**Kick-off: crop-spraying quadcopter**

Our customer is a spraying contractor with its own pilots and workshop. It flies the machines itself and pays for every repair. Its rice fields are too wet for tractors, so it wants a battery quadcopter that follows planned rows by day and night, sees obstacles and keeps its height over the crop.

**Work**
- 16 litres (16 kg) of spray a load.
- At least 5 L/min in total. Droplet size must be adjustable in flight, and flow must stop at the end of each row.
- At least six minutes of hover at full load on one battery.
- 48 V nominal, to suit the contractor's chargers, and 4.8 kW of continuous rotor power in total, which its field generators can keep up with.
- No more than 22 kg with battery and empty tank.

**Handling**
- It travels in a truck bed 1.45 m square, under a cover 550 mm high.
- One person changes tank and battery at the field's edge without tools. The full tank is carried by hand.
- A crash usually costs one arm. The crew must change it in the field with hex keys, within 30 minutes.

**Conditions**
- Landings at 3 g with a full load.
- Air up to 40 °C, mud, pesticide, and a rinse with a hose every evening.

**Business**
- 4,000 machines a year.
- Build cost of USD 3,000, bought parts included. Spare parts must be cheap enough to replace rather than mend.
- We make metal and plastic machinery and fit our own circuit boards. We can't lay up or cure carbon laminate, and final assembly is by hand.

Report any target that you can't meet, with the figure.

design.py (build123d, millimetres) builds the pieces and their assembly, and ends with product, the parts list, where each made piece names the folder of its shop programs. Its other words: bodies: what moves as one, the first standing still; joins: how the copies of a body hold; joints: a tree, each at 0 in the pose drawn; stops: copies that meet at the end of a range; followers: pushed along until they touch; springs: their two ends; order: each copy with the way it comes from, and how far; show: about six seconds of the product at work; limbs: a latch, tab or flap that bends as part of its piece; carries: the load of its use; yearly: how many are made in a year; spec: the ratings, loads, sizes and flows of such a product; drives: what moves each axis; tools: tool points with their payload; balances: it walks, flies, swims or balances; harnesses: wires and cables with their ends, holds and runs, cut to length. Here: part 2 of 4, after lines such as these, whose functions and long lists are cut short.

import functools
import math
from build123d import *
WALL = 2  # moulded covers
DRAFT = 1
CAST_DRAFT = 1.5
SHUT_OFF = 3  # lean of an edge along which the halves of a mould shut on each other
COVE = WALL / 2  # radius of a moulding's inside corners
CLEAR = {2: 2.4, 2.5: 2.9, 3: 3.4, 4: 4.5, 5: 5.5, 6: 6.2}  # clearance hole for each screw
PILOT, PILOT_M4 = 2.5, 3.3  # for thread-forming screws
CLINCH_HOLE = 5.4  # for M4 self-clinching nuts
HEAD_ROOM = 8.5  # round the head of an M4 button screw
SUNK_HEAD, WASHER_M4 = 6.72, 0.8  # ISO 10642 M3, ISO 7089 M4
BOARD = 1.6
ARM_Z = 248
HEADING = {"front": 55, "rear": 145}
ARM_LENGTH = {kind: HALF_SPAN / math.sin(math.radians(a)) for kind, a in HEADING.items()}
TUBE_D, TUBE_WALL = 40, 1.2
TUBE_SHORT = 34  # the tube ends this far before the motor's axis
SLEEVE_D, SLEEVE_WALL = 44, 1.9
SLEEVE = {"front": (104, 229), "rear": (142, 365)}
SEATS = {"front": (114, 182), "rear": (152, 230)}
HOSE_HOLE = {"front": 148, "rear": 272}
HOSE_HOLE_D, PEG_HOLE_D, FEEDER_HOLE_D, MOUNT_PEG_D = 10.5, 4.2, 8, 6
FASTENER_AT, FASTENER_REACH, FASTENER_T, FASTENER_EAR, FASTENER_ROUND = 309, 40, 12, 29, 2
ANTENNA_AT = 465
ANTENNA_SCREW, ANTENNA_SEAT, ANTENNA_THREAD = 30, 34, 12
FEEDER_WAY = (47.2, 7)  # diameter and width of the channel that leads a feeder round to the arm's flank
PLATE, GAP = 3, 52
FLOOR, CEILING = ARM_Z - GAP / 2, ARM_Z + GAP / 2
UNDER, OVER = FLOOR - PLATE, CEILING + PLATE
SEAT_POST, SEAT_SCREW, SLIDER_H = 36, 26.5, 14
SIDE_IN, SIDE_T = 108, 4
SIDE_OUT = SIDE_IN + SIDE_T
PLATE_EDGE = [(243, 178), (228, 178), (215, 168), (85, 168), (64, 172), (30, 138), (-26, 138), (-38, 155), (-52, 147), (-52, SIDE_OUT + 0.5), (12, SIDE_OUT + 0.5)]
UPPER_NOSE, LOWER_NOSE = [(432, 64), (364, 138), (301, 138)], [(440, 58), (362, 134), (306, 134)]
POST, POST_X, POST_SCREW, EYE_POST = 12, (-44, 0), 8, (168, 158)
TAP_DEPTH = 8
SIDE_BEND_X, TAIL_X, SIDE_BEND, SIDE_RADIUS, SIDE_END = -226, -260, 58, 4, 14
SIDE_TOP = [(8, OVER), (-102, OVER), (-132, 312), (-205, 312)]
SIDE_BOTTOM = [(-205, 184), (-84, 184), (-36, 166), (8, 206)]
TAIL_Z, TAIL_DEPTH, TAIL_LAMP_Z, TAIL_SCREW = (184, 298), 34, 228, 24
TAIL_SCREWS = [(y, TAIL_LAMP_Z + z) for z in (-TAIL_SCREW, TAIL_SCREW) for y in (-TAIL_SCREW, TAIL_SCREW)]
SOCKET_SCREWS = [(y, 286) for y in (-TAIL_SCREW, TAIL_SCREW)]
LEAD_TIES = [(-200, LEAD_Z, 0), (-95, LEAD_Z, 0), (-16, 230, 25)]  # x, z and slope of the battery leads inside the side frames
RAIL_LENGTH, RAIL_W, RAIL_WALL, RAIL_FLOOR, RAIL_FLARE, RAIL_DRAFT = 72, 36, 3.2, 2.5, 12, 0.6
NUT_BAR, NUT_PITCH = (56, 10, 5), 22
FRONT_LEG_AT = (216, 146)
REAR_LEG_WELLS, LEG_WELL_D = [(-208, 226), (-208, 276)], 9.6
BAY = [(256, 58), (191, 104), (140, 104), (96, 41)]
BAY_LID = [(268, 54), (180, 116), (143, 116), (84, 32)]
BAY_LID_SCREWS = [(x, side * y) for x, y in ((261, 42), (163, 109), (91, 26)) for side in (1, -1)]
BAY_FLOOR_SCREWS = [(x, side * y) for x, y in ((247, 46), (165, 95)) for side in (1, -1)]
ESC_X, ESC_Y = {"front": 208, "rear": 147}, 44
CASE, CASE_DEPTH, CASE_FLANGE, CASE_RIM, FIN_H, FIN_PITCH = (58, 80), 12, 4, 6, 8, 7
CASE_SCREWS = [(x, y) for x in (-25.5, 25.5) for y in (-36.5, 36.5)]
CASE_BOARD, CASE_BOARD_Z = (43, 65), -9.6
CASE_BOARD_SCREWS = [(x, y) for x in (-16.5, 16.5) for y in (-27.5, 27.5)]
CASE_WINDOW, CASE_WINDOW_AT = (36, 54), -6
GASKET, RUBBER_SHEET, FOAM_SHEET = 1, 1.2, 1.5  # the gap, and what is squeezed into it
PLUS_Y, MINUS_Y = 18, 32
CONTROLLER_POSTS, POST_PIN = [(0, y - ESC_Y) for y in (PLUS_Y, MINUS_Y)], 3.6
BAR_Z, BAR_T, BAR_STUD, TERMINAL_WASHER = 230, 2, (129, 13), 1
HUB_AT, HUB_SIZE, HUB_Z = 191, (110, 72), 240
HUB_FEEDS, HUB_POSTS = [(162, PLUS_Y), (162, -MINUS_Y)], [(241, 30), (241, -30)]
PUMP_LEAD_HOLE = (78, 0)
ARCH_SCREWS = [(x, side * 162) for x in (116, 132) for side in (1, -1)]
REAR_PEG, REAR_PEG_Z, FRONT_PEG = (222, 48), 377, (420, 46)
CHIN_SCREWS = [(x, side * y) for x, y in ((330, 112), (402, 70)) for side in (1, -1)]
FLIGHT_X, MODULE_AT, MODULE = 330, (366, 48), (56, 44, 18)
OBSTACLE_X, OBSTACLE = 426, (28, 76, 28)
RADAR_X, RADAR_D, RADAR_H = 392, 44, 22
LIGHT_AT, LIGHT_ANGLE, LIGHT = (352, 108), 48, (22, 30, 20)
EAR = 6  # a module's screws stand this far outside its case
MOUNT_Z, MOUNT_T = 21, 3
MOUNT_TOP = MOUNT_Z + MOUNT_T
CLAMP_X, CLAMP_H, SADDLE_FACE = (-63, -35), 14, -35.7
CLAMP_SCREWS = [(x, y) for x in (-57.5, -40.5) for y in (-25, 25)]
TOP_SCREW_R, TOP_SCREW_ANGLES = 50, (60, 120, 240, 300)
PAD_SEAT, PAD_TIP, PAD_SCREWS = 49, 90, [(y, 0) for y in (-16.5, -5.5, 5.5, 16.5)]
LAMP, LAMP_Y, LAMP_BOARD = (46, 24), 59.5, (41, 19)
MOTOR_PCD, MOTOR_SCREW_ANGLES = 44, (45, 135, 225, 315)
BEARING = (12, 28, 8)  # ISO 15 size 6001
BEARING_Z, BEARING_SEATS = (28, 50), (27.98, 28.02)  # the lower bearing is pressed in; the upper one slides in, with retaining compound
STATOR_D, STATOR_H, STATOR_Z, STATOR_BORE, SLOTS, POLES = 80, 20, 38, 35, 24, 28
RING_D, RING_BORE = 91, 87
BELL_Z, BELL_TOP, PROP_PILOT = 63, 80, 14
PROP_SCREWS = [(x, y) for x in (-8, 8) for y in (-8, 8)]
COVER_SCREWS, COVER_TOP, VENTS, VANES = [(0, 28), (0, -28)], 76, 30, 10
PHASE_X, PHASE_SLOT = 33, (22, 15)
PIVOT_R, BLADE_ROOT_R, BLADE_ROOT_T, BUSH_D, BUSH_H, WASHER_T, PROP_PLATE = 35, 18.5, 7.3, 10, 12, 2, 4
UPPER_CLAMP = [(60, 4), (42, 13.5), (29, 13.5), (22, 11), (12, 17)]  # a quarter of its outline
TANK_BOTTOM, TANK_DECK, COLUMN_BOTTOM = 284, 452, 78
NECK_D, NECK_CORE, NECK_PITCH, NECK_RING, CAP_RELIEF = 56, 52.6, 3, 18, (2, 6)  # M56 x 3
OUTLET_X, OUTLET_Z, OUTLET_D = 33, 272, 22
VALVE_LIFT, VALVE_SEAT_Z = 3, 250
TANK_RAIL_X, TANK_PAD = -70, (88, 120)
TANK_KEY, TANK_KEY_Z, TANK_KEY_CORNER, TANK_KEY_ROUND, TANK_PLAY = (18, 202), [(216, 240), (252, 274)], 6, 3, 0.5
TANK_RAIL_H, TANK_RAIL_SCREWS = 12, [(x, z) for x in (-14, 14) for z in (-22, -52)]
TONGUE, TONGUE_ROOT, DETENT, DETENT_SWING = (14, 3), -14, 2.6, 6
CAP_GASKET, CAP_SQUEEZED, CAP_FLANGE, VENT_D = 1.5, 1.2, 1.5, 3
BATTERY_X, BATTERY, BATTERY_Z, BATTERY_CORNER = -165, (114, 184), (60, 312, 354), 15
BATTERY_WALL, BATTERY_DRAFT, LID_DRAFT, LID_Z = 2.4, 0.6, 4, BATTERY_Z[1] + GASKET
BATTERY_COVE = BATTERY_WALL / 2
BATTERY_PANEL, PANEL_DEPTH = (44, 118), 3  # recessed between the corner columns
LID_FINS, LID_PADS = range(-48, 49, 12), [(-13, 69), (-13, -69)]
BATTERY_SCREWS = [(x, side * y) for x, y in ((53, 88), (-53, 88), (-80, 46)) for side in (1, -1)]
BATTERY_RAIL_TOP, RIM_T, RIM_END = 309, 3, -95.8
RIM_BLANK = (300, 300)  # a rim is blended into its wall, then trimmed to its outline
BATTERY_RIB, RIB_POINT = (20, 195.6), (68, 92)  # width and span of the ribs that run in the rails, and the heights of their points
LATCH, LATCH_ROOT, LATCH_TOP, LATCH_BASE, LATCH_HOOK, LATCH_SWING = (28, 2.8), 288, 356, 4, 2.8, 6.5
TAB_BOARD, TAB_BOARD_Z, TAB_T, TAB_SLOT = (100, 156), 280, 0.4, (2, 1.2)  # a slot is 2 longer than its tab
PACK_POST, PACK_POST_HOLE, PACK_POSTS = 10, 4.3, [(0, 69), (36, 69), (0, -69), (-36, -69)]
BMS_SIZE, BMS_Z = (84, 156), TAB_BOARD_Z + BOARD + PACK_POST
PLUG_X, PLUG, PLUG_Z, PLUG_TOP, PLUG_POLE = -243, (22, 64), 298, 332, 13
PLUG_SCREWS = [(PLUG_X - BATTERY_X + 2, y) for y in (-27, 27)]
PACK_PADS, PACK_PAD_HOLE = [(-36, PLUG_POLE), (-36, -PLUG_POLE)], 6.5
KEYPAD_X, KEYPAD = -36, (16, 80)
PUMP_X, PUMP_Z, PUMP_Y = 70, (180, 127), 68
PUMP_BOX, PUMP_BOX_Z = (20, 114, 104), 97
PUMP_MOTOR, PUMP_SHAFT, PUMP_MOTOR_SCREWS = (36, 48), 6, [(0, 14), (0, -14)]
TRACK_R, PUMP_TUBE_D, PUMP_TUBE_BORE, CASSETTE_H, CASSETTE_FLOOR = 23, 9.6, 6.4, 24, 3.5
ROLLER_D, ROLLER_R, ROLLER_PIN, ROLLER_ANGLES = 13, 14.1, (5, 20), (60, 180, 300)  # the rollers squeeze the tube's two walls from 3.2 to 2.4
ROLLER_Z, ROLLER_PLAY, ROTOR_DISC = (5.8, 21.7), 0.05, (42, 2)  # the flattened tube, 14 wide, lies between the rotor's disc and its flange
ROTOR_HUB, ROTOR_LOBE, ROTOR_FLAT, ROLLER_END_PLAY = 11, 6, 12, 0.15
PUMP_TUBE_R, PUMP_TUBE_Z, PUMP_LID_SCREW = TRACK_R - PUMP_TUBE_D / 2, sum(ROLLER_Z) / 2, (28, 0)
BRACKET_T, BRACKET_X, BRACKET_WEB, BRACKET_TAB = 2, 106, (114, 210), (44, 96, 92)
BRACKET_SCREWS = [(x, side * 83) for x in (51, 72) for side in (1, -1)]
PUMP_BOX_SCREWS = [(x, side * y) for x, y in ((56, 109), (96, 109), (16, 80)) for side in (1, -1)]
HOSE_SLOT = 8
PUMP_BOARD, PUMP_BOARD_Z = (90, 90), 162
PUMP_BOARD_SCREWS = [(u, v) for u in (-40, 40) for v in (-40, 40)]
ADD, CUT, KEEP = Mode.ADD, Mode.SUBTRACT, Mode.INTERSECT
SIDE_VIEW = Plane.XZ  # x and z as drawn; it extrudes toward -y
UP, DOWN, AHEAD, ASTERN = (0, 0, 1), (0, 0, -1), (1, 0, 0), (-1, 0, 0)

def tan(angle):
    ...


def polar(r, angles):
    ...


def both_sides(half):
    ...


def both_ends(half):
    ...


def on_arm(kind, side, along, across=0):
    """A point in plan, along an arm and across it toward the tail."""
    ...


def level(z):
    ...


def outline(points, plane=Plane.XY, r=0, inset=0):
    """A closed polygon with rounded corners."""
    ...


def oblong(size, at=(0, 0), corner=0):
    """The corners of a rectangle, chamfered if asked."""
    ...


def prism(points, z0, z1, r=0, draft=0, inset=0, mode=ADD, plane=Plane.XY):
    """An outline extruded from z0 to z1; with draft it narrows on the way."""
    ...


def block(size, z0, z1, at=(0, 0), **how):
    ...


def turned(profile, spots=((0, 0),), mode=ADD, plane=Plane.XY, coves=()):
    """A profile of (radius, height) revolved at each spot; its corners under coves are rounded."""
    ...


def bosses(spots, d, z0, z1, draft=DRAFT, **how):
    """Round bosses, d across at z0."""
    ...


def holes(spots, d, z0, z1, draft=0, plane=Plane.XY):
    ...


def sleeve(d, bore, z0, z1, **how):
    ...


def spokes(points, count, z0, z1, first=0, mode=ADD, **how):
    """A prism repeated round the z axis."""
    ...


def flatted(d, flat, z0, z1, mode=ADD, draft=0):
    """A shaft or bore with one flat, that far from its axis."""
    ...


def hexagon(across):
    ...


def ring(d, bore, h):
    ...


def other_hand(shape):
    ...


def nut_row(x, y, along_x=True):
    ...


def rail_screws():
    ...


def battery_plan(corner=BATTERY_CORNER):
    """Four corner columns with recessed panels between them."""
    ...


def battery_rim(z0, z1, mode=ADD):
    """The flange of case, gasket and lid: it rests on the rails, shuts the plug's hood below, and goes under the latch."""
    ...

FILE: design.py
def make_battery_lid():
    seam, top, front = LID_Z, BATTERY_Z[2], BATTERY[0] / 2
    plan, hood, hood_at = battery_plan(BATTERY_CORNER + 1), (48, PLUG[1] + 18), (PLUG_X - BATTERY_X + 9, 0)
    with BuildPart() as lid:
        prism(plan, seam, top, r=4, draft=LID_DRAFT)
        block(hood, seam, top - 8, at=hood_at, r=5, draft=3)  # over the plug
        fillet(lid.edges(Select.NEW).filter_by_position(Axis.Z, seam + 1, top), 2)
        block(RIM_BLANK, seam, seam + RIM_T)
        fillet(lid.faces().filter_by(Axis.Z).sort_by(Axis.Z)[1].inner_wires()[0].edges(), BATTERY_COVE)
        battery_rim(seam, top, KEEP)
        block((4, LATCH[0]), seam + RIM_T, seam + RIM_T + 2, at=(hood_at[0] - hood[0] / 2 - 2, 0), draft=-3, mode=CUT)  # level seat for the latch's hook
        for y in LID_FINS:
            loft([outline(oblong((4, thick), (front - 2.2 - rise * tan(LID_DRAFT), y)), level(seam + rise)) for rise, thick in ((1, 3.2), (35, 2))], ruled=True)
        with BuildPart(mode=CUT) as room:
            prism(plan, seam, top - BATTERY_WALL, r=4.2, draft=LID_DRAFT, inset=BATTERY_WALL)
            for x in (-4, 32):
                block((24, 100), top, top - 22 - BATTERY_WALL, at=(x, 0), r=7, draft=LID_DRAFT, inset=-BATTERY_WALL, mode=CUT)
            fillet(room.edges().group_by(Axis.Z)[-1], BATTERY_COVE)
        with BuildPart(mode=CUT) as room:
            block(hood, seam, top - 8 - BATTERY_WALL, at=hood_at, r=3, draft=3, inset=BATTERY_WALL)
            fillet(room.edges().group_by(Axis.Z)[-1], BATTERY_COVE)
        with BuildPart(mode=CUT) as wells:  # for the fingers, either side of the grip
            for x in (-4, 32):
                block((24, 100), top, top - 22, at=(x, 0), r=5, draft=LID_DRAFT)
            fillet(wells.edges().group_by(Axis.Z)[0], BATTERY_COVE)
        for at in LID_PADS:
            block((22, 26), top - 0.6, top, at=at, r=2, mode=CUT)
        block(KEYPAD, top - 0.6, top, at=(KEYPAD_X, 0), r=7, mode=CUT)  # seat of the key pad
        block((8, 14), top - 3, top, at=(KEYPAD_X, 0), r=2, mode=CUT)
        bosses(PLUG_SCREWS, 6, PLUG_TOP, top - 9, draft=-DRAFT)
        holes(PLUG_SCREWS, PILOT, PLUG_TOP, top - 11, draft=0.5)
        holes(BATTERY_SCREWS, CLEAR[3], seam, seam + RIM_T)
    return lid.part


def make_battery_latch():
    """Hooks over the lid's flange as the battery drops in; a thumb pushes it astern. It lies on the tail at x = 0."""
    (wide, thick), back, (y, z) = LATCH, Plane.YZ, SOCKET_SCREWS[1]
    face, catch = thick - LATCH_BASE, LID_Z + RIM_T + 0.3
    with BuildPart() as latch:
        prism(both_ends([(y + 8, z - 9), (y + 8, z + 9), (wide / 2 + 2, z + 9), (wide / 2 + 2, LATCH_ROOT)]), -LATCH_BASE, 0, r=1.5, draft=DRAFT, plane=back)
        prism(both_ends([(wide / 2, LATCH_ROOT - 6), (wide / 2, LATCH_TOP)]), -LATCH_BASE, face, r=5, plane=back)
        prism([(face, catch), (face + LATCH_HOOK, catch), (face + LATCH_HOOK, catch + 1.2), (face, catch + 8)], 2 - wide / 2, wide / 2 - 2, plane=SIDE_VIEW)
        for drop in (3, 6):  # thumb ribs
            block((wide - 8, 1.4), face, face + 0.8, at=(0, LATCH_TOP - drop), plane=back)
        holes(SOCKET_SCREWS, CLEAR[4], -LATCH_BASE, 0, draft=-DRAFT, plane=back)
    return latch.part


def make_tail_housing():
    """Joins the two side frames and carries the tail lamp; its open side is x = 0."""
    back, middle = Plane.YZ, (0, TAIL_LAMP_Z)
    with BuildPart() as tail:
        prism(oblong((84, 84), middle, corner=8), 0, -TAIL_DEPTH, r=4, draft=8, plane=back)
        prism(oblong((84, 84), middle, corner=8), 0, 2.5 - TAIL_DEPTH, r=2, draft=8, inset=2.5, plane=back, mode=CUT)
        bosses(TAIL_SCREWS, 12.4, 0, 1 - TAIL_DEPTH, draft=-DRAFT, plane=back)
        holes(TAIL_SCREWS, 8, -3.5, -TAIL_DEPTH, draft=-DRAFT, plane=back)
        holes(TAIL_SCREWS, CLEAR[4], 0, -4, plane=back)
        block(LAMP, 2.6 - TAIL_DEPTH, -TAIL_DEPTH, at=(0, TAIL_LAMP_Z), inset=-0.2, r=2, plane=back, mode=CUT)
    return tail.part


def pump_outlets():
    """Heights of the outer ports of the upper and the lower pumps."""
    return PUMP_Z[0] + PUMP_TUBE_R, PUMP_Z[1] - PUMP_TUBE_R


def hose_slots():
    """Open to the rim, so the housing comes off with the hoses in place."""
    with BuildPart(mode=Mode.PRIVATE) as slots:
        for y in (-PUMP_BOX[2] + WALL, PUMP_BOX[2] - WALL):
            block((HOSE_SLOT, 8), pump_outlets()[1] - HOSE_SLOT / 2, UNDER, at=(OUTLET_X, y), draft=-0.6)
    return slots.part


def make_pump_housing():
    x0, x1, half = PUMP_BOX
    plan = oblong((x1 - x0, 2 * half), ((x0 + x1) / 2, 0))
    with BuildPart() as box:
        for depth, mode in ((0, ADD), (WALL, CUT)):
            with BuildPart(mode=mode) as tub:
                prism(plan, UNDER, PUMP_BOX_Z + depth, r=8 - depth, draft=DRAFT, inset=depth)
                split(bisect_by=Plane((x1 - 16, 0, PUMP_BOX_Z), z_dir=(1, 0, -1)).offset(-depth), keep=Keep.BOTTOM)
                if depth:
                    fillet(tub.edges().filter_by_position(Axis.Z, PUMP_BOX_Z, PUMP_BOX_Z + 20), COVE)
        for x, y in PUMP_BOX_SCREWS:
            size, at = ((3, 5), (x, math.copysign(half + 1.5, y))) if x > x0 else ((5, 3), (x0 - 1.5, y))
            block(size, UNDER, UNDER - 8, at=at, draft=DRAFT)
        bosses(PUMP_BOX_SCREWS, 7, UNDER, UNDER - 9)
        holes(PUMP_BOX_SCREWS, CLEAR[3], UNDER - 9, UNDER)
        holes(both_sides([on_arm("rear", 1, SEATS["rear"][1], SEAT_POST)]), HEAD_ROOM, UNDER, UNDER - 2.6)
        holes(both_sides([(60, 40)]), 5, PUMP_BOX_Z, PUMP_BOX_Z + WALL)  # drains
        add(hose_slots(), mode=CUT)
    return box.part


# ======== Centre frame


def both(kinds=HEADING):
    return [(kind, side) for kind in kinds for side in (1, -1)]


def frame_posts():
    return both_sides([*((x, SIDE_OUT + POST / 2) for x in POST_X), EYE_POST])


def frame_screws():
    """Where both plates are screwed to seats, posts and side fasteners."""
    seats = [on_arm(kind, side, along, across) for kind, side in both() for along in SEATS[kind] for across in (-SEAT_POST, SEAT_POST)]
    return [*seats, *frame_posts(), *(on_arm("rear", side, FASTENER_AT, FASTENER_REACH) for side in (1, -1))]


def shifted(spots, at, angle=0):
    (c, s), = polar(1, [angle])
    return [(at[0] + x * c - y * s, at[1] + x * s + y * c) for x, y in spots]


def ears(size):
    return both_sides([(0, size[1] / 2 + EAR)])


SOCKET_EARS, SOCKET_SPACER, SOCKET_FLOAT = both_sides([(0, 23.5)]), (6, 3), 1.2


def lower_plate_threads():
    cases = [spot for kind, side in both() for spot in shifted(CASE_SCREWS, (ESC_X[kind], side * ESC_Y))]
    modules = [spot for at in both_sides([MODULE_AT]) for spot in shifted(ears(MODULE), at)]
    return {2.5: cases, 3: [*CHIN_SCREWS, *PUMP_BOX_SCREWS, *modules, *shifted(ears(OBSTACLE), (OBSTACLE_X, 0)), *shifted(SOCKET_EARS, (OUTLET_X, 0))]}


def upper_plate_threads():
    return {2.5: shifted(CASE_SCREWS, (FLIGHT_X, 0)), 3: [*ARCH_SCREWS, *both_sides(shifted(ears(LIGHT), LIGHT_AT, LIGHT_ANGLE))]}


def make_lower_plate(tapped=True):
    with BuildPart() as plate:
        prism(both_sides([*LOWER_NOSE, *PLATE_EDGE]), 0, PLATE, r=3)
        holes([*frame_screws(), *both_sides(nut_row(*FRONT_LEG_AT)), *BRACKET_SCREWS], CLEAR[4], 0, PLATE)
        holes([*BAY_FLOOR_SCREWS, *HUB_POSTS], CLEAR[3], 0, PLATE)
        for kind, side in both():
            block(CASE_WINDOW, 0, PLATE, at=(ESC_X[kind], side * (ESC_Y + CASE_WINDOW_AT)), r=5, mode=CUT)
        holes([(RADAR_X - 6, 0)], 26, 0, PLATE)
        holes([*(on_arm("front", side, HOSE_HOLE["front"]) for side in (1, -1)), PUMP_LEAD_HOLE, (OUTLET_X, 0)], 18, 0, PLATE)
        for d, spots in lower_plate_threads().items() if tapped else ():
            holes(spots, d, 0, PLATE)
    return plate.part


def make_upper_plate(tapped=True):
    notch = [(PLATE_EDGE[-1][0], 26), (OUTLET_X + 8, 24), (OUTLET_X + 19, 8)]  # for the tank's outlet
    with BuildPart() as plate:
        prism(both_sides([*UPPER_NOSE, *PLATE_EDGE, *notch]), 0, PLATE, r=3)
        holes(frame_screws(), CLEAR[4], 0, PLATE)
        for kind, side in both():  # the sliders drop in through these slots
            for along in SEATS[kind]:
                prism([on_arm(kind, side, *corner) for corner in oblong((11, 62), (along, 0))], 0, PLATE, r=4.5, mode=CUT)
        prism(both_sides(BAY), 0, PLATE, r=6, inset=3, mode=CUT)
        holes(BAY_LID_SCREWS, CLEAR[3], 0, PLATE)
        block(CASE_WINDOW, 0, PLATE, at=(FLIGHT_X, 0), r=5, mode=CUT)
        holes(both_sides([FRONT_PEG]), 7, 0, PLATE)
        holes(both_sides(shifted([(-38, 0)], LIGHT_AT, LIGHT_ANGLE)), 22, 0, PLATE)
        block((42, 110), 0, PLATE, at=(383, 0), r=10, mode=CUT)
        holes([*BRACKET_SCREWS, *both_sides([*nut_row(*FRONT_LEG_AT), shifted(ears(MODULE), MODULE_AT)[0]])], 7, 0, PLATE)  # a driver reaches the screws below
        for d, spots in upper_plate_threads().items() if tapped else ():
            holes(spots, d, 0, PLATE)
    return plate.part


def blind_threads(spots, d, z, way, depth=TAP_DEPTH, plane=Plane.XY):
    """Tapped holes from the face at z, with the tap drill three millimetres deeper."""
    core = {2.5: 2.05, 3: 2.5, 4: 3.3}[d] / 2
    profile = [(0, 0), (d / 2, 0), (d / 2, depth), (core, depth), (core, depth + 3), (0, depth + 3)]
    turned([(r, z + way * h) for r, h in profile], spots, CUT, plane)


def make_arm_seat(tapped=True):
    """Stands between the plates and cradles a root sleeve; x runs along the arm"""
    posts, screws, floor = both_sides([(0, SEAT_POST)]), both_sides([(0, SEAT_SCREW)]), -GAP / 2
    with BuildPart() as seat:
        block((5.5, 2 * SEAT_POST), floor, -1, draft=CAST_DRAFT)
        block((12, 22), floor, -16, draft=CAST_DRAFT)
        bosses(screws, 8.6, floor, -1)
        for post in posts:
            block((14, 9), floor, -floor, at=post, draft=0.8)
        holes([(0, 0)], SLEEVE_D, -10, 10, plane=Plane.YZ)
        if tapped:
            blind_threads(posts, 4, floor, 1)
            blind_threads(posts, 4, -floor, -1)
            blind_threads(screws, 4, -1, -1, depth=12)
    return seat.part


def make_arm_slider():
    """Clamps a root sleeve into its seat; the peg clocks the arm"""
    screws, r = both_sides([(0, SEAT_SCREW)]), SLEEVE_D / 2
    with BuildPart() as slider:
        block((9, 2 * SEAT_SCREW), 1, 30, draft=CAST_DRAFT)
        bosses([(0, 0)], SLEEVE_D + 9, -10, 10, draft=0, plane=Plane.YZ, mode=KEEP)
        bosses(screws, 8.6, 1, SLIDER_H)
        holes([(0, 0)], SLEEVE_D, -10, 10, plane=Plane.YZ)
        bosses([(0, 0)], PEG_HOLE_D - 0.1, r + 0.5, r - 1.7, draft=4)
        holes(screws, CLEAR[4], 1, SLIDER_H, draft=-DRAFT)
    return slider.part


def fastener_outline(corner):
    r, back, ear = GAP / 2, FASTENER_REACH + 6, FASTENER_EAR + 5.5
    with BuildSketch() as sketch:
        Circle(r)
        with Locations((back / 2, 0)):
            Rectangle(back, GAP)
        with Locations((-ear / 2, 0)):
            Rectangle(ear, 16)
        if corner:
            fillet(sketch.vertices().filter_by(lambda v: abs(v.X) > 1), corner)
    return sketch.sketch


def make_side_fastener():
    """A slit collar that ties a rear arm to the horns of the plates; z runs along the arm."""
    middle = -FASTENER_T / 2
    with BuildPart() as collar:
        extrude(fastener_outline(FASTENER_ROUND), -FASTENER_T)
        holes([(0, 0)], SLEEVE_D + 0.1, -FASTENER_T, 0)
        block((30, 3), -FASTENER_T, 0, at=(-FASTENER_EAR, 0), mode=CUT)
        holes([(-FASTENER_EAR, middle)], CLEAR[4], 0, -12, plane=SIDE_VIEW)
        holes([(-FASTENER_EAR, middle)], 4, 0, 12, plane=SIDE_VIEW)
        for way in (1, -1):
            blind_threads([(FASTENER_REACH, middle)], 4, way * GAP / 2, -way, plane=SIDE_VIEW)
    return collar.part


def make_frame_post():
    with BuildPart() as post:
        block((POST, POST), -GAP / 2, GAP / 2)
        for way in (1, -1):
            blind_threads([(0, 0)], 4, way * GAP / 2, -way)
        holes([(0, z) for z in (-POST_SCREW, 0, POST_SCREW)], 4, -POST, POST, plane=SIDE_VIEW)
    return post.part


def side_view():
    """The outline of a whole side frame, seen from the side."""
    return [*SIDE_TOP, (SIDE_BEND_X + 12, TAIL_Z[1]), (TAIL_X - 1, TAIL_Z[1]), (TAIL_X - 1, TAIL_Z[0]), *SIDE_BOTTOM[1:]]


def side_screws():
    posts = [(x, ARM_Z + z) for x in POST_X for z in (-POST_SCREW, POST_SCREW)]
    return posts, rail_screws(), shifted(TANK_RAIL_SCREWS, (TANK_RAIL_X, TANK_BOTTOM))


TIE_HOLES = [spot for x, z, slope in LEAD_TIES for spot in shifted(both_sides([(0, 6)]), (x, z), slope)]


@functools.cache
def make_left_side_frame():
    corner = SIDE_OUT - (SIDE_BEND_X - TAIL_X) * tan(SIDE_BEND)
    with BuildPart() as side:
        with BuildSketch(level(150)):
            with BuildLine():
                FilletPolyline((SIDE_TOP[0][0], SIDE_OUT), (SIDE_BEND_X, SIDE_OUT), (TAIL_X, corner), (TAIL_X, SIDE_END), radius=SIDE_RADIUS + SIDE_T)
                inner = [(SIDE_TOP[0][0], SIDE_IN), (SIDE_BEND_X + SIDE_T * tan(SIDE_BEND / 2), SIDE_IN),
                         (TAIL_X + SIDE_T, corner - SIDE_T * tan(45 - SIDE_BEND / 2)), (TAIL_X + SIDE_T, SIDE_END)]
                FilletPolyline(*inner, radius=SIDE_RADIUS)
                Line((SIDE_TOP[0][0], SIDE_OUT), inner[0])
                Line((TAIL_X, SIDE_END), inner[-1])
            make_face()
        extrude(amount=170)
        prism(side_view(), 0, -120, plane=SIDE_VIEW, mode=KEEP)
        holes([*sum(side_screws(), []), *TIE_HOLES], CLEAR[4], -SIDE_IN, -SIDE_OUT, plane=SIDE_VIEW)
        holes(REAR_LEG_WELLS, CLINCH_HOLE, -SIDE_IN, -SIDE_OUT, plane=SIDE_VIEW)
        holes(SOCKET_SCREWS, CLEAR[4], TAIL_X, TAIL_X + SIDE_T, plane=Plane.YZ)
        holes(TAIL_SCREWS, CLINCH_HOLE, TAIL_X, TAIL_X + SIDE_T, plane=Plane.YZ)
    return side.part


def make_right_side_frame():
    return other_hand(make_left_side_frame())


def rail_channel(upper, lower, floor, high):
    """Two cheeks on a floor, with a flared mouth; z = 0 is the top, y = 0 lies on the side frame."""
    inside = [(RAIL_W / 2 - RAIL_WALL, 0), (upper, -RAIL_FLARE), (lower, -RAIL_LENGTH)]
    prism(both_ends([(x + RAIL_WALL, z) for x, z in inside]), 0, -high, draft=RAIL_DRAFT, plane=SIDE_VIEW)
    prism(both_ends(inside), -floor, -high, draft=-RAIL_DRAFT, plane=SIDE_VIEW, mode=CUT)


def make_guide_rail():
    """Its channel tapers as the battery's rib does; two cross walls meet the rib's face, and the nut bar lies between them."""
    lean = lambda z: (RIM_T - z) * tan(BATTERY_DRAFT)
    with BuildPart() as rail:
        rail_channel(*(BATTERY_RIB[0] / 2 + 0.05 - lean(-z) for z in (RAIL_FLARE, RAIL_LENGTH)), RAIL_FLOOR, SIDE_IN - BATTERY[1] / 2 + PANEL_DEPTH - BATTERY_COVE - 0.2)
        for wide, z in ((RAIL_W - 5, -2.5), (BATTERY_RIB[0], 2.5 - RAIL_LENGTH)):
            block((wide, RAIL_WALL), -RAIL_FLOOR, BATTERY_RIB[1] / 2 - lean(z) + 0.2 - SIDE_IN, at=(0, z), draft=RAIL_DRAFT, plane=SIDE_VIEW)
        holes(nut_row(0, -RAIL_LENGTH / 2, along_x=False), CLEAR[4], 0, -RAIL_FLOOR, plane=SIDE_VIEW)
    return rail.part


TANK_RAIL_FLOOR = SIDE_IN - TANK_KEY[1] / 2 - TANK_PLAY


def make_tank_rail():
    """Guides the tank's keys; the tongue in its floor springs in over the lower key, and the two hold about 60 N."""
    half, floor, (wide, thick) = TANK_KEY[0] / 2 + TANK_PLAY, TANK_RAIL_FLOOR, TONGUE
    rise, crest = TANK_PLAY + DETENT, TANK_KEY_Z[0][1] + 1 - TANK_BOTTOM
    end = crest - rise - 0.5
    with BuildPart() as rail:
        rail_channel(half, half, floor, TANK_RAIL_H)
        bosses(TANK_RAIL_SCREWS, 8.4, 0, -TANK_RAIL_H, draft=RAIL_DRAFT, plane=SIDE_VIEW)
        prism(both_ends([(half + 4, -RAIL_WALL), (half, -RAIL_FLARE), (half, RAIL_WALL - RAIL_LENGTH)]), 0, thick - floor, draft=DRAFT, plane=SIDE_VIEW, mode=CUT)
        prism(both_ends([(wide / 2, end), (wide / 2, TONGUE_ROOT), (half - 0.8, TONGUE_ROOT), (half - 0.8, end - 2)]), thick - floor, -floor, r=0.6, plane=SIDE_VIEW, mode=CUT)
        ramp = [(floor, crest - rise, crest + 8), (floor + rise, crest, crest + 1.5)]
        loft([outline(both_ends([(wide / 2 - 0.5 - 0.2 * k, low), (wide / 2 - 0.5 - 0.2 * k, high)]), SIDE_VIEW.offset(-y)) for k, (y, low, high) in enumerate(ramp)], ruled=True)
        block((wide - 5, 3), thick - floor, -floor, at=(0, crest + 1.5), draft=3, plane=SIDE_VIEW, mode=CUT)  # cores the catch
        prism([(TANK_RAIL_H - 1.5, 0), (TANK_RAIL_H, 0), (TANK_RAIL_H, -1.5)], -RAIL_W, RAIL_W, plane=Plane.YZ, mode=CUT)  # clears the blend of the tank's column
        holes(TANK_RAIL_SCREWS, PILOT_M4 - 0.1, -TANK_RAIL_H, 0, draft=-RAIL_DRAFT, plane=SIDE_VIEW)
    return rail.part


def make_nut_bar():
    with BuildPart() as bar:
        block(NUT_BAR[:2], -NUT_BAR[2], 0)
        holes(nut_row(0, 0), 4, -NUT_BAR[2], 0)
    return bar.part


def arm_holes(kind, sleeved):
    """Place, diameter and outward way of the holes in a tube or its sleeve; the feeders enter the flanks, where the thrust doesn't strain the tube."""
    hose = [(HOSE_HOLE[kind], HOSE_HOLE_D, DOWN)]
    if sleeved:
        return hose + [(along, PEG_HOLE_D, UP) for along in SEATS[kind]]
    feeders = [(ANTENNA_AT, FEEDER_HOLE_D, (0, side, 0)) for side in (1, -1) if kind == "rear"]
    return [*hose, *feeders, (ARM_LENGTH[kind] + sum(CLAMP_X) / 2, MOUNT_PEG_D, UP)]


def arm_stock(kind, sleeved):
    """Diameter, wall, start and end."""
    return (SLEEVE_D, SLEEVE_WALL, *SLEEVE[kind]) if sleeved else (TUBE_D, TUBE_WALL, SLEEVE[kind][0], round(ARM_LENGTH[kind] - TUBE_SHORT))


def arm_tube(kind, sleeved):
    d, wall, start, end = arm_stock(kind, sleeved)
    with BuildPart() as tube:
        sleeve(d, d - 2 * wall, start, end, plane=Plane.YZ)
        for along, hole, way in arm_holes(kind, sleeved):
            holes([(0, 0)], hole, 0, d, plane=Plane((along, 0, 0), z_dir=way))
    return tube.part


def make_front_arm():
    return arm_tube("front", False)


def make_rear_arm():
    return arm_tube("rear", False)


def make_front_sleeve():
    return arm_tube("front", True)


def make_rear_sleeve():
    return arm_tube("rear", True)


BUNG_H, BUNG_WIRES, BUNG_HOSE = 5, 4, -9.5


BUNG_D, BUNG_HOLES = 38.6, [((0, BUNG_WIRES), 10), ((0, BUNG_HOSE), 5.8)]


def bung(ways):
    with BuildPart() as disc:
        bosses([(0, 0)], BUNG_D, 0, BUNG_H, draft=0)
        for spot, d in BUNG_HOLES[:ways]:
            holes([spot], d, 0, BUNG_H)
    return disc.part


def make_root_bung():
    return bung(1)


def make_pod_bung():
    return bung(2)


def hoop(d, width, mode=ADD):
    """Half a drum along the arm, with draft on its ends."""
    with BuildPart(mode=Mode.PRIVATE) as drum:
        block((width, 60), 0.5, 30, draft=DRAFT)
        bosses([(0, 0)], d, -width, width, draft=0, plane=Plane.YZ, mode=KEEP)
    add(drum.part, mode=mode)


def make_antenna_clamp():
    screws = both_sides([(0, ANTENNA_SCREW)])
    with BuildPart() as clamp:
        hoop(TUBE_D + 6, 36)
        hoop(*(size + 5 for size in FEEDER_WAY))
        block((22, 2 * ANTENNA_SCREW + 9), 0.5, 4.5, r=6, draft=2)
        bosses([(0, 0)], 33.6, 10, ANTENNA_SEAT)
        holes([(0, 0)], TUBE_D, -20, 20, plane=Plane.YZ)
        hoop(*FEEDER_WAY, mode=CUT)
        holes([(0, 0)], 27.6, 10, ANTENNA_SEAT - 3.5, draft=DRAFT)
        holes([(0, 0)], ANTENNA_THREAD + 0.3, ANTENNA_SEAT - 3.5, ANTENNA_SEAT, draft=-DRAFT)
        holes(screws, CLEAR[3], 0, 5)
    return clamp.part


# ======== Central compartment and power

PORT_D, SMALL_PORT_D, BAY_WALL, LEAD_PORT_Z, SIGNAL_PORT_Z, NOSE_PORT_Z = 26, 14, 2.4, BAR_Z + 6.2, 256, 254
ROOT_GAP, ROOT_SEAL = 4, 6.5  # over the wall's draft the foam is squeezed by 26 to 37%
COAX_WAY, SIGNAL_WAY = (7, 3), 2.6  # places of the holes in the nose and the signal grommet


def bay_ports():
    """Middle of the wall, outward heading and diameter of each cable port."""
    half = BAY_WALL / 2 + GAP / 2 * tan(DRAFT)
    arms = [((*on_arm(kind, side, SLEEVE[kind][0] - ROOT_GAP - half), ARM_Z + BUNG_WIRES), side * HEADING[kind], PORT_D) for kind, side in both()]
    rear = [((BAY[-1][0] + half + (ARM_Z - z) * tan(DRAFT), y, z), 180, SMALL_PORT_D) for y, z in ((BAR_STUD[1], LEAD_PORT_Z), (-BAR_STUD[1], LEAD_PORT_Z), (0, SIGNAL_PORT_Z))]
    return [*arms, ((BAY[0][0] - half, 0, NOSE_PORT_Z), 0, PORT_D), *rear]


def make_compartment(drilled=True):
    plan = both_sides(BAY)
    with BuildPart() as bay:
        prism(plan, CEILING, FLOOR, r=9, draft=DRAFT)
        for x, y in BAY_LID_SCREWS:  # lugs for the cover's screws
            block((12, 3) if abs(y) < BAY[1][1] else (3, 12), CEILING, CEILING - 7, at=(x - 3 * (x > BAY[0][0]) + 3 * (x < BAY[-1][0]), y - math.copysign(3, y) * (abs(y) > BAY[1][1])), draft=DRAFT)
        bosses(BAY_LID_SCREWS, 7, CEILING, CEILING - 8)
        prism(plan, CEILING, FLOOR + WALL, r=6.6, draft=DRAFT, inset=BAY_WALL, mode=CUT)
        prism(plan, FLOOR, FLOOR + WALL, r=5, inset=7.5, mode=CUT)
        bosses(BAY_FLOOR_SCREWS, 7, FLOOR, FLOOR + 8)
        holes(BAY_LID_SCREWS, PILOT, CEILING - 8, CEILING)
        holes(BAY_FLOOR_SCREWS, PILOT, FLOOR, FLOOR + 8)
        for at, heading, d in bay_ports() if drilled else ():
            holes([(0, 0)], d, -3, 3, plane=Plane(at, z_dir=(*polar(1, [heading])[0], 0)))
    return bay.part

def make_compartment_cover():
    with BuildPart() as cover:
        prism(both_sides(BAY_LID), 0, WALL, r=6)
        prism(both_sides(BAY), 0, -3, r=5, inset=4)
        prism(both_sides(BAY), 0, -3, r=3.5, inset=5.4, mode=CUT)
        holes(BAY_LID_SCREWS, CLEAR[3], 0, WALL)
    return cover.part


def make_cover_gasket():
    with BuildPart() as gasket:
        prism(both_sides(BAY_LID), 0, FOAM_SHEET, r=6)
        prism(both_sides(BAY), 0, FOAM_SHEET, r=6, inset=3, mode=CUT)
        holes(BAY_LID_SCREWS, CLEAR[3], 0, FOAM_SHEET)
    return gasket.part


def make_root_seal():
    """The end of an arm squeezes it against the compartment, round the port."""
    return ring(SLEEVE_D + 4, 35, ROOT_SEAL)


def make_finned_case(tapped=True):
    """Houses a speed controller or the flight controller; its rim is z = 0."""
    floor = -CASE_DEPTH - 2.5
    with BuildPart() as case:
        block(CASE, 0, -CASE_FLANGE, r=3.5, draft=2)
        block(CASE, -1, floor, r=11, inset=CASE_RIM - 2.5, draft=2)
        for k in range(-3, 4):
            block((2.2, 40 if abs(k) > 1 else 66), floor, floor - FIN_H, at=(k * FIN_PITCH, 0), draft=2)
        block(CASE, 0, -CASE_DEPTH, r=8.5, inset=CASE_RIM, draft=3, mode=CUT)
        bosses(CASE_BOARD_SCREWS, 6.4, floor, floor - FIN_H, draft=2)
        bosses(CASE_BOARD_SCREWS, 6, -CASE_DEPTH, CASE_BOARD_Z, draft=3)
        holes(CASE_SCREWS, CLEAR[2.5], 0, -CASE_FLANGE, draft=-2)
        if tapped:
            blind_threads(CASE_BOARD_SCREWS, 2.5, CASE_BOARD_Z, -1, depth=7.5)
    return case.part


def make_case_gasket():
    with BuildPart() as gasket:
        block(CASE, 0, RUBBER_SHEET, r=4.5, inset=-1.2)
        block(CASE, 0, RUBBER_SHEET, r=8.5, inset=CASE_RIM, mode=CUT)
        holes(CASE_SCREWS, 3, 0, RUBBER_SHEET)
    return gasket.part


def bar_screws(y):
    return both_sides([(x, y) for x in ESC_X.values()])


def bus_bar(points, y, stud, feed):
    with BuildPart() as bar:
        prism(points, 0, BAR_T, r=2)
        holes(bar_screws(y), CLEAR[4], 0, BAR_T)
        holes([feed], CLEAR[3], 0, BAR_T)
        holes([stud], 6.4, 0, BAR_T)  # M5 self-clinching nut
    return bar.part


def make_plus_bar():
    x0, x1, y = ESC_X["rear"] - 7, ESC_X["front"] + 7, PLUS_Y + 5.5
    return bus_bar([(x1, -y), (x1, y), (BAR_STUD[0] - 9, y), (BAR_STUD[0] - 9, 3), (x0, 3), (x0, -y)], PLUS_Y, BAR_STUD, HUB_FEEDS[0])


def make_minus_bar():
    x0, x1, inner, outer = ESC_X["rear"] - 7, ESC_X["front"] + 10, MINUS_Y - 5.5, MINUS_Y + 6.5
    points = [(x0, inner), (x0, outer), (x1 + 12, outer), (x1 + 12, -outer), (x0 - 8, -outer), (BAR_STUD[0] - 9, -21), (BAR_STUD[0] - 9, -3),
              (x0 - 4, -3), (x0 - 4, -inner), (x1, -inner), (x1, inner)]
    return bus_bar(points, MINUS_Y, (BAR_STUD[0], -BAR_STUD[1]), HUB_FEEDS[1])


def bare_board(size, r, *drillings):
    with BuildPart() as board:
        block(size, 0, BOARD, r=r)
        for spots, d in drillings:
            holes(spots, d, 0, BOARD)
    return board.part


def make_controller_board():
    return bare_board(CASE_BOARD, 7.5, (CASE_BOARD_SCREWS, 2.7), (CONTROLLER_POSTS, POST_PIN))


def make_flight_board():
    return bare_board(CASE_BOARD, 7.5, (CASE_BOARD_SCREWS, 2.7))


def make_hub_board():
    return bare_board(HUB_SIZE, 4, (shifted([*HUB_FEEDS, *HUB_POSTS], (-HUB_AT, 0)), 3.2))


def make_pump_board():
    return bare_board(PUMP_BOARD, 4, (PUMP_BOARD_SCREWS, 3.2))


def make_battery_board():
    return bare_board(BMS_SIZE, 4, (PACK_PADS, PACK_PAD_HOLE), (PACK_POSTS, PACK_POST_HOLE))


def make_tab_board():
    """The cells' tabs come up through its plated slots, and are soldered from above."""
    with BuildPart() as board:
        add(bare_board(TAB_BOARD, 4, (PACK_POSTS, POST_PIN)))
        with BuildSketch():
            for x, wide in CELL_TABS:
                with Locations(*((x, y) for y in CELL_YS)):
                    SlotOverall(wide + TAB_SLOT[0], TAB_SLOT[1])
        extrude(amount=BOARD, mode=CUT)
    return board.part


def make_lamp_board():
    return bare_board(LAMP_BOARD, 1)


# ======== Motor mount and rotor motor


def make_motor_mount(tapped=True):
    saddle = [(23.5, 1), (23, 12), (14, 23.3), (-14, 23.3), (-23, 12), (-23.5, 1)]
    with BuildPart() as mount:
        prism(saddle, CLAMP_X[0], CLAMP_X[1] + 1, plane=Plane.YZ)
        block((10, 45.8), 11, MOUNT_TOP, at=(CLAMP_X[1] + 1, 0), draft=CAST_DRAFT)
        split(bisect_by=Plane((CLAMP_X[0], 0, 1), z_dir=(1, 0, -tan(CAST_DRAFT))), keep=Keep.TOP)
        split(bisect_by=Plane((SADDLE_FACE, 0, 0), z_dir=(1, 0, -tan(SHUT_OFF))), keep=Keep.BOTTOM)
        bosses(CLAMP_SCREWS, 9, 1, CLAMP_H - 1, draft=CAST_DRAFT)
        holes([(0, 0)], TUBE_D, CLAMP_X[0] - 1, CLAMP_X[1] + 1, plane=Plane.YZ)
        peg, crown = MOUNT_PEG_D / 2, TUBE_D / 2  # it stands the rotor upright and keeps the pod on the arm
        turned([(0, crown + 0.5), (peg - 0.02, crown + 0.5), (peg - 0.1, crown - 2.4), (peg - 0.7, crown - 3), (0, crown - 3)], [(sum(CLAMP_X) / 2, 0)])
        with BuildPart() as deck:
            with BuildSketch(level(MOUNT_Z)):
                Circle(37)
                with PolarLocations(0, 2, TOP_SCREW_ANGLES[0], 120):
                    SlotCenterToCenter(2 * TOP_SCREW_R, 7.6)
                with Locations((-40, 0)):
                    Rectangle(20, 27)
                with Locations((CLAMP_X[1] + 4, 0)):
                    Rectangle(12, 44.8)
                with Locations((PAD_SEAT + 0.4 - 15, 0)):
                    Rectangle(30, 43)
            extrude(amount=MOUNT_T)
            draft(deck.faces().filter_by(Axis.Z, reverse=True), level(MOUNT_Z), CAST_DRAFT)
        with BuildSketch(level(MOUNT_Z)):
            with Locations((PHASE_X, 0)):
                SlotOverall(*PHASE_SLOT, rotation=90)
        extrude(amount=MOUNT_T, taper=-CAST_DRAFT, mode=CUT)
        for y in (-20.9, 20.9):  # gussets lead the thrust into the saddle
            loft([outline(oblong((long, thick), (CLAMP_X[1] - 1.5 + long / 2, y)), level(z)) for long, thick, z in ((46, 3, MOUNT_Z), (4, 2, 5))], ruled=True)
        block((6, 43), MOUNT_Z, -5, at=(PAD_SEAT + 0.4 - 3, 0), draft=1.1)  # carries the pad
        holes([(0, 0)], 32.3, MOUNT_Z, MOUNT_TOP, draft=-3)
        holes(polar(MOTOR_PCD / 2, MOTOR_SCREW_ANGLES), CLEAR[4], MOUNT_Z, MOUNT_TOP, draft=-3)
        holes(polar(TOP_SCREW_R, TOP_SCREW_ANGLES), CLEAR[3], MOUNT_Z, MOUNT_TOP, draft=-3)
        if tapped:
            holes(CLAMP_SCREWS, 4, 0, CLAMP_H)
            holes(PAD_SCREWS, 3, PAD_SEAT - 8, PAD_SEAT + 1, plane=Plane.YZ)
    return mount.part


def make_motor_clamp():
    with BuildPart() as clamp:
        block((CLAMP_X[1] - CLAMP_X[0], 60), -1, -30, at=(sum(CLAMP_X) / 2, 0), draft=CAST_DRAFT)
        bosses([(0, 0)], TUBE_D + 6.6, CLAMP_X[0] - 1, CLAMP_X[1] + 1, draft=0, plane=Plane.YZ, mode=KEEP)
        bosses(CLAMP_SCREWS, 9, -1, -CLAMP_H, draft=CAST_DRAFT)
        holes([(0, 0)], TUBE_D, CLAMP_X[0] - 1, CLAMP_X[1] + 1, plane=Plane.YZ)
        holes(CLAMP_SCREWS, CLEAR[4], -1, -CLAMP_H, draft=-DRAFT)
    return clamp.part


def carrier_profile(stock=0):
    """The stator carrier's section; with stock, as cast."""
    (seat, upper), top, lean = (d / 2 - stock for d in BEARING_SEATS), STATOR_Z + STATOR_H + stock, stock
    return [(seat + lean / 2, MOUNT_TOP - 2 - stock), (16 + stock, MOUNT_TOP - 2 - stock), (16 + stock + lean / 4, MOUNT_TOP - stock), (28 + stock, MOUNT_TOP - stock),
            (28 + stock / 2, MOUNT_TOP + 4), (19.5, MOUNT_TOP + 4), (19.2, STATOR_Z + stock), (STATOR_BORE / 2 + stock + lean, STATOR_Z + stock), (STATOR_BORE / 2 + stock, top),
            (upper + lean / 2, top), (upper - lean / 2, BEARING_Z[1] + stock), (12.4, BEARING_Z[1] + stock), (12, BEARING_Z[0] + BEARING[2] - stock),
            (seat - lean, BEARING_Z[0] + BEARING[2] - stock)]


def make_stator_carrier(stock=0):
    screws = polar(MOTOR_PCD / 2, MOTOR_SCREW_ANGLES)
    with BuildPart() as carrier:
        turned(carrier_profile(stock))
        bosses(screws, 9, MOUNT_TOP + 3, MOUNT_TOP + 10, draft=2)
        if not stock:
            holes(screws, 4, MOUNT_TOP, MOUNT_TOP + 10)
            for seat, z, way in zip(BEARING_SEATS, (MOUNT_TOP - 2, STATOR_Z + STATOR_H), (1, -1)):  # lead-ins
                holes([(0, 0)], seat + 1, z, z + way, draft=45)
    return carrier.part


def make_motor_bell(stock=0):
    bore, nose = BEARING[0] / 2, STATOR_Z + STATOR_H - stock
    with BuildPart() as bell:
        turned([(bore - 2 * stock, nose), (8.2, nose), (9.2, BELL_Z), (40.6, BELL_Z), (41, BELL_Z - 3), (RING_BORE / 2 + stock / 2, BELL_Z - 3), (RING_BORE / 2 + stock, BELL_Z - stock),
                (RING_D / 2, BELL_Z - stock), (RING_D / 2 - 0.1, BELL_Z + 3), (10.6, BELL_Z + 3), (10.2, BELL_TOP + stock), (bore - stock, BELL_TOP + stock)])
        bosses(PROP_SCREWS, 9, BELL_Z + 2, BELL_TOP + stock, draft=CAST_DRAFT)
        bosses(COVER_SCREWS, 7, BELL_Z + 2, COVER_TOP - WALL, draft=2)
        holes(polar(29, range(0, 360, 60)), 15, BELL_Z, BELL_Z + 3, draft=-4)
        if not stock:
            holes([(0, 0)], PROP_PILOT + 0.4, BELL_TOP - 2, BELL_TOP)
            blind_threads(PROP_SCREWS, 4, BELL_TOP, -1, depth=10)
            holes(COVER_SCREWS, 3, BELL_Z, COVER_TOP)
    return bell.part


SHAFT_END, SHAFT_TOP, CIRCLIP_Z = 24.5, BELL_TOP + 3.5, BEARING_Z[0] - 1.1


def shaft_profile():
    """From the lower end up: ground to m5 for the bearings and r5 for the bell, and a head that takes the thrust and centres the propeller."""
    run, press, head, hub = BEARING[0] / 2 + 0.005, BEARING[0] / 2 + 0.013, PROP_PILOT / 2 - 0.015, STATOR_Z + STATOR_H
    return [(run - 0.6, SHAFT_END), (run, SHAFT_END + 0.6), (run, hub + 0.5), (press, hub + 1.5), (press, BELL_TOP - 2), (head, BELL_TOP - 2), (head, SHAFT_TOP)]


def make_motor_shaft():
    with BuildPart() as shaft:
        turned([(0, SHAFT_END), *shaft_profile(), (0, SHAFT_TOP)])
        sleeve(13, 11.5, CIRCLIP_Z, BEARING_Z[0], mode=CUT)  # DIN 471 groove
    return shaft.part


def make_propeller_clamp(reamed=True):
    with BuildPart() as plate:
        prism(both_sides([(PIVOT_R + 13, 11), (0, 17), (-PIVOT_R - 13, 11)]), 0, PROP_PLATE, r=10)
        holes(PROP_SCREWS, CLEAR[4], 0, PROP_PLATE)
        holes(polar(PIVOT_R, (0, 180)), CLEAR[6], 0, PROP_PLATE)
        if reamed:
            holes([(0, 0)], PROP_PILOT, 0, PROP_PLATE)
            holes([(0, 0)], PROP_PILOT + 1, 0, 1, draft=45)
    return plate.part


def make_upper_clamp():
    """A driver reaches the propeller's screws through it."""
    with BuildPart() as plate:
        prism(both_sides(both_ends(UPPER_CLAMP)), 0, PROP_PLATE, r=4)
        holes(PROP_SCREWS, 7.5, 0, PROP_PLATE)
        holes(polar(PIVOT_R, (0, 180)), CLEAR[6], 0, PROP_PLATE)
    return plate.part


# ======== Pumps and valve


def bracket_side():
    """A cheek of the pump bracket between its two bends, as x and z."""
    x0, x1, _ = BRACKET_TAB
    top, edge = UNDER - 2 * BRACKET_T, BRACKET_X - BRACKET_T
    return [(edge, BRACKET_WEB[0]), (x1, BRACKET_WEB[0]), (x1 - 10, PUMP_Z[1] - 23), (x0 + 8, PUMP_Z[1] - 23), (x0, PUMP_Z[1] - 15), (x0, top), (x1, top), (x1, BRACKET_WEB[1]), (edge, BRACKET_WEB[1])]


def bracket_holes():
    pumps = [(PUMP_X, z) for z in PUMP_Z]
    return {16.2: pumps, CLEAR[3]: [spot for at in pumps for spot in shifted(PUMP_MOTOR_SCREWS, at)]}


def make_pump_bracket():
    t, (x0, x1, tab) = BRACKET_T, BRACKET_TAB
    with BuildPart() as bracket:
        prism(bracket_side(), -PUMP_Y, -PUMP_Y - t, plane=SIDE_VIEW)
        web = outline([(BRACKET_X + u, z) for u, z in ((0, BRACKET_WEB[0]), (t, BRACKET_WEB[0]), (t, BRACKET_WEB[1]), (0, BRACKET_WEB[1]))], SIDE_VIEW.offset(t - PUMP_Y))
        revolve(web, Axis((BRACKET_X - t, PUMP_Y - t, 0), (0, 0, 1)), 90)
        extrude(web, PUMP_Y - t, dir=(0, -1, 0))
        top = outline([(x0, UNDER - t), (x1, UNDER - t), (x1, UNDER), (x0, UNDER)], SIDE_VIEW.offset(-PUMP_Y - 2 * t))
        revolve(top, Axis((0, PUMP_Y + 2 * t, UNDER - 2 * t), (1, 0, 0)), 90)
        extrude(top, tab - PUMP_Y - 2 * t, dir=(0, 1, 0))
        mirror(about=Plane.XZ)
        for d, spots in bracket_holes().items():
            holes(spots, d, -tab, tab, plane=SIDE_VIEW)
        holes(BRACKET_SCREWS, CLINCH_HOLE, UNDER - t, UNDER)
        holes(shifted(PUMP_BOARD_SCREWS, (0, PUMP_BOARD_Z)), 4.2, BRACKET_X, BRACKET_X + t, plane=Plane.YZ)
    return bracket.part


CASSETTE_END, ELBOW_X, BARB = 32, PUMP_X - OUTLET_X, 13


def horseshoe(r, end, z0, z1, draft=0, mode=ADD):
    with BuildSketch(level(z0)) as sketch:
        Circle(r)
        Rectangle(end, 2 * r, align=(Align.MIN, Align.CENTER))
    extrude(sketch.sketch, z1 - z0, taper=draft, mode=mode)


def tube_notches():
    """They squeeze the tube onto its connectors."""
    with BuildPart(mode=Mode.PRIVATE) as notches:
        for y in (-PUMP_TUBE_R, PUMP_TUBE_R):
            block((8, PUMP_TUBE_D - 0.1), CASSETTE_H, PUMP_TUBE_Z - PUMP_TUBE_D / 2, at=(CASSETTE_END, y), draft=SHUT_OFF)
    return notches.part


def make_pump_cassette():
    with BuildPart() as cassette:
        horseshoe(TRACK_R + 2.8, CASSETTE_END, CASSETTE_H, 0, 0.6)
        with BuildPart(mode=CUT) as track:
            horseshoe(TRACK_R + 0.1, CASSETTE_END - 2.5, CASSETTE_H, CASSETTE_FLOOR, 0.6)
            fillet(track.edges().filter_by_position(Axis.Z, 0, CASSETTE_H - 1), COVE)
        bosses([PUMP_LID_SCREW], 6.4, CASSETTE_FLOOR, CASSETTE_H, draft=0.6)
        add(tube_notches(), mode=CUT)
        holes([PUMP_LID_SCREW], PILOT + 0.1, CASSETTE_H, CASSETTE_H - 12, draft=0.5)
        holes([(0, 0)], 16.2, 0, CASSETTE_FLOOR, draft=-DRAFT)
        holes(PUMP_MOTOR_SCREWS, CLEAR[3], 0, CASSETTE_FLOOR)
        holes(PUMP_MOTOR_SCREWS, SUNK_HEAD, CASSETTE_FLOOR, CASSETTE_FLOOR - 2, draft=45)
    return cassette.part


def make_pump_cover():
    with BuildPart() as cover:
        sleeve(2 * TRACK_R - 0.1, 2 * TRACK_R - 3, CASSETTE_H - 1, CASSETTE_H)
        horseshoe(TRACK_R + 2.8, CASSETTE_END, CASSETTE_H, CASSETTE_H + WALL)
        for y in (-PUMP_TUBE_R, PUMP_TUBE_R):  # tongues that keep the tube's ends down in their notches
            block((1.6, PUMP_TUBE_D - 1.6), CASSETTE_H, PUMP_TUBE_Z + PUMP_TUBE_D / 2 - 0.3, at=(CASSETTE_END - 1.25, y), draft=DRAFT)
        holes([PUMP_LID_SCREW], CLEAR[3], CASSETTE_H, CASSETTE_H + WALL)
    return cover.part


ROTOR_Z = ROLLER_Z[0] - ROTOR_DISC[1]
ROTOR_TOP = ROTOR_Z + ROLLER_PIN[1]


def roller_groove(reach):
    """The rollers' room round the rotor's hub; its flanks have draft, and meet the rollers at their inner edges."""
    flank = [(r, (r - ROLLER_R + ROLLER_D / 2) * tan(CAST_DRAFT)) for r in (ROTOR_HUB / 2, reach)]
    with BuildPart(mode=Mode.PRIVATE) as groove:
        turned([*((r, ROLLER_Z[0] - lean) for r, lean in flank), *((r, ROLLER_Z[1] + ROLLER_END_PLAY + lean) for r, lean in reversed(flank))])
        fillet(groove.edges().filter_by(GeomType.CIRCLE).group_by(SortBy.RADIUS)[0], COVE)
    return groove.part


def make_pump_rotor(reamed=True):
    """A spool: its disc and its three-cornered flange hold each roller's pin at both ends."""
    step = ROTOR_Z + ROTOR_FLAT
    with BuildPart() as rotor:
        bosses([(0, 0)], ROTOR_DISC[0], ROTOR_Z, step)
        prism(polar(ROLLER_R + 2 * ROTOR_LOBE, ROLLER_ANGLES), step, ROTOR_TOP, r=ROTOR_LOBE, draft=CAST_DRAFT)
        add(roller_groove(TRACK_R), mode=CUT)
        flatted(PUMP_SHAFT + 0.4, 2.7, step, ROTOR_Z, mode=CUT, draft=0.8)
        holes([(0, 0)], PUMP_SHAFT + 0.6, step, ROTOR_TOP, draft=-DRAFT)
        if reamed:
            holes(polar(ROLLER_R, ROLLER_ANGLES), ROLLER_PIN[0] - 0.03, ROTOR_Z, ROTOR_TOP)
    return rotor.part


def make_pump_roller():
    """Oil-filled bronze; it turns on a steel pin."""
    return ring(ROLLER_D, ROLLER_PIN[0] + ROLLER_PLAY, ROLLER_Z[1] - ROLLER_Z[0])


VALVE_TOP, VALVE_BARB = 283, 302


def make_valve_body():
    r = OUTLET_D / 2 - 0.1
    with BuildPart() as body:
        turned([(8.8, VALVE_SEAT_Z), (r - 0.25, VALVE_SEAT_Z), (r, OUTLET_Z - 3), (15.5, OUTLET_Z - 3), (15.5, OUTLET_Z), (r, OUTLET_Z), (r - 0.25, VALVE_TOP + WALL),
                (4.7, VALVE_TOP + WALL), (4.1, VALVE_BARB), (2.9, VALVE_BARB), (3.2, VALVE_TOP), (8.3, VALVE_TOP)])
    return body.part


def make_valve_seat():
    z = VALVE_SEAT_Z
    with BuildPart() as seat:
        turned([(5, z), (5.2, z - 2.5), (9.6, z - 2.5), (OUTLET_D / 2 - 0.35, z), (8.7, z), (8.6, z + 2), (7.5, z + 2), (7.4, z)])
    return seat.part


POPPET_Z = (VALVE_SEAT_Z - 6, VALVE_SEAT_Z + VALVE_LIFT + 2)  # foot and underside of the head, held open


def make_valve_poppet():
    foot_z, head = POPPET_Z
    with BuildPart() as poppet:
        turned([(0, head - 2), (4.75, head - 2), (4.75, head), (7, head), (7, head + 2), (4.4, head + 2), (4.3, head + 5), (2.9, head + 5), (2.8, head), (0, head)])
        spokes(oblong((9.3, 1.6)), 4, head - 2, foot_z, draft=0.6)
    return poppet.part


SPRING_D, SPRING_WIRE, SPRING_FITTED = 10.6, 0.7, VALVE_TOP - POPPET_Z[1] - 2


def make_valve_spring():
    return ring(SPRING_D, SPRING_D - 2 * SPRING_WIRE, SPRING_FITTED)


def make_cap_gasket():
    return ring(NECK_CORE - 0.2, 41, CAP_GASKET)  # stretched onto the gauge or the strainer


SOCKET_SPIGOT, SOCKET_TOP, SOCKET_GROOVE = 198, OUTLET_Z - 6, 3.9


def make_tank_socket():
    """Takes the tank's valve, and floats under two washers so that the rails take the tank's side loads; the blade across its outlet pushes the poppet open."""
    r, top, ear = OUTLET_D / 2, SOCKET_TOP, FLOOR + SOCKET_SPACER[1] - 0.15
    with BuildPart() as socket:
        turned([(4.2, SOCKET_SPIGOT), (5.8, SOCKET_SPIGOT), (6.1, FLOOR), (r + 4.3, FLOOR), (r + 3.9, top), (r + 2.25, top), (r + 2.2, top - SOCKET_GROOVE),
                (r + 0.05, top - SOCKET_GROOVE), (r - 0.3, FLOOR + 2.5), (3.9, FLOOR + 2.5)])
        for x, y in SOCKET_EARS:
            block((14, 18), FLOOR, ear, at=(x, y - math.copysign(2, y)), r=3)
        block((2.4, 11), FLOOR + 2.5, POPPET_Z[0], draft=0.6)
        holes(SOCKET_EARS, SOCKET_SPACER[0] + 2 * SOCKET_FLOAT, FLOOR, ear)
    return socket.part


def make_socket_collar():
    """Shuts the O-ring's groove and leads the valve in."""
    r = OUTLET_D / 2
    with BuildPart() as collar:
        turned([(r + 0.2, 0), (r + 3.9, 0), (r + 3.8, WALL), (r + 1.8, WALL), (r + 0.2, 0.8)])
    return collar.part


# ======== Bought parts, to their outer sizes

HEADS = {2: (3.8, 1.5), 2.5: (4.5, 2), 3: (5.5, 2.5), 4: (7, 3), 5: (8.5, 4)}  # ISO 4762 head and key
GH4_SOCKET = (4.5, 6.5)  # JST GH, 4 ways
BUTTON_HEADS = {3: (5.7, 1.65, 2), 4: (7.6, 2.2, 2.5), 6: (10.5, 3.3, 4)}  # ISO 7380 head, height and key


def cap_screw(d, length):
    head, key = HEADS[d]
    with BuildPart() as screw:
        turned([(0, -length), (d / 2, -length), (d / 2, 0), (head / 2, 0), (head / 2, d), (0, d)])
        prism(hexagon(key), d / 2, d, mode=CUT)
    return screw.part


def button_screw(d, length):
    head, high, key = BUTTON_HEADS[d]
    with BuildPart() as screw:
        turned([(0, -length), (d / 2, -length), (d / 2, 0), (head / 2, 0), (0.45 * head, 0.4 * high), (0.24 * head, high), (0, high)])
        prism(hexagon(key), high / 3, high, mode=CUT)
    return screw.part


def sunk_screw(length):
    with BuildPart() as screw:
        turned([(0, -length), (1.5, -length), (1.5, 1.5 - SUNK_HEAD / 2), (SUNK_HEAD / 2, 0), (0, 0)])
        prism(hexagon(2), -1.2, 0, mode=CUT)
    return screw.part


def dowel(d, length):
    return solid_of([(0, 0), (d / 2 - 0.5, 0), (d / 2, 0.5), (d / 2, length - 0.5), (d / 2 - 0.5, length), (0, length)])


def hex_nut(d, across, h, collar=0):
    with BuildPart() as nut:
        prism(hexagon(across), 0, h)
        if collar:
            bosses([(0, 0)], 0.94 * across, h, h + collar, draft=15)
        holes([(0, 0)], d, 0, h + collar)
    return nut.part


def solid_of(profile):
    with BuildPart() as piece:
        turned(profile)
    return piece.part


def clinch_nut(d, shank, body):
    return solid_of([(d / 2, -0.9), (shank / 2, -0.9), (shank / 2, 0), (body / 2, 0), (body / 2, 2), (d / 2, 2)])


def grommet(hole, bore, groove, rim=1):
    lip, g = hole / 2 + rim, groove / 2
    return solid_of([(bore / 2, -g - 1.5), (lip, -g - 1.5), (lip, -g), (hole / 2, -g), (hole / 2, g), (lip, g), (lip, g + 1.5), (bore / 2, g + 1.5)])


def sealing_grommet(waist, *ways):
    """Slit, with a way for each cable; its hole is smaller than its waist, and squeezes it shut."""
    with BuildPart() as seal:
        add(grommet(waist, 0, BAY_WALL, 0.35))
        for spots, d in ways:
            holes(spots, d, -3, 3)
    return seal.part


def make_nose_grommet():
    return sealing_grommet(PORT_D + 1.8, ([(0, 0)], 3.8), (oblong([2 * v for v in COAX_WAY]), 1.7))
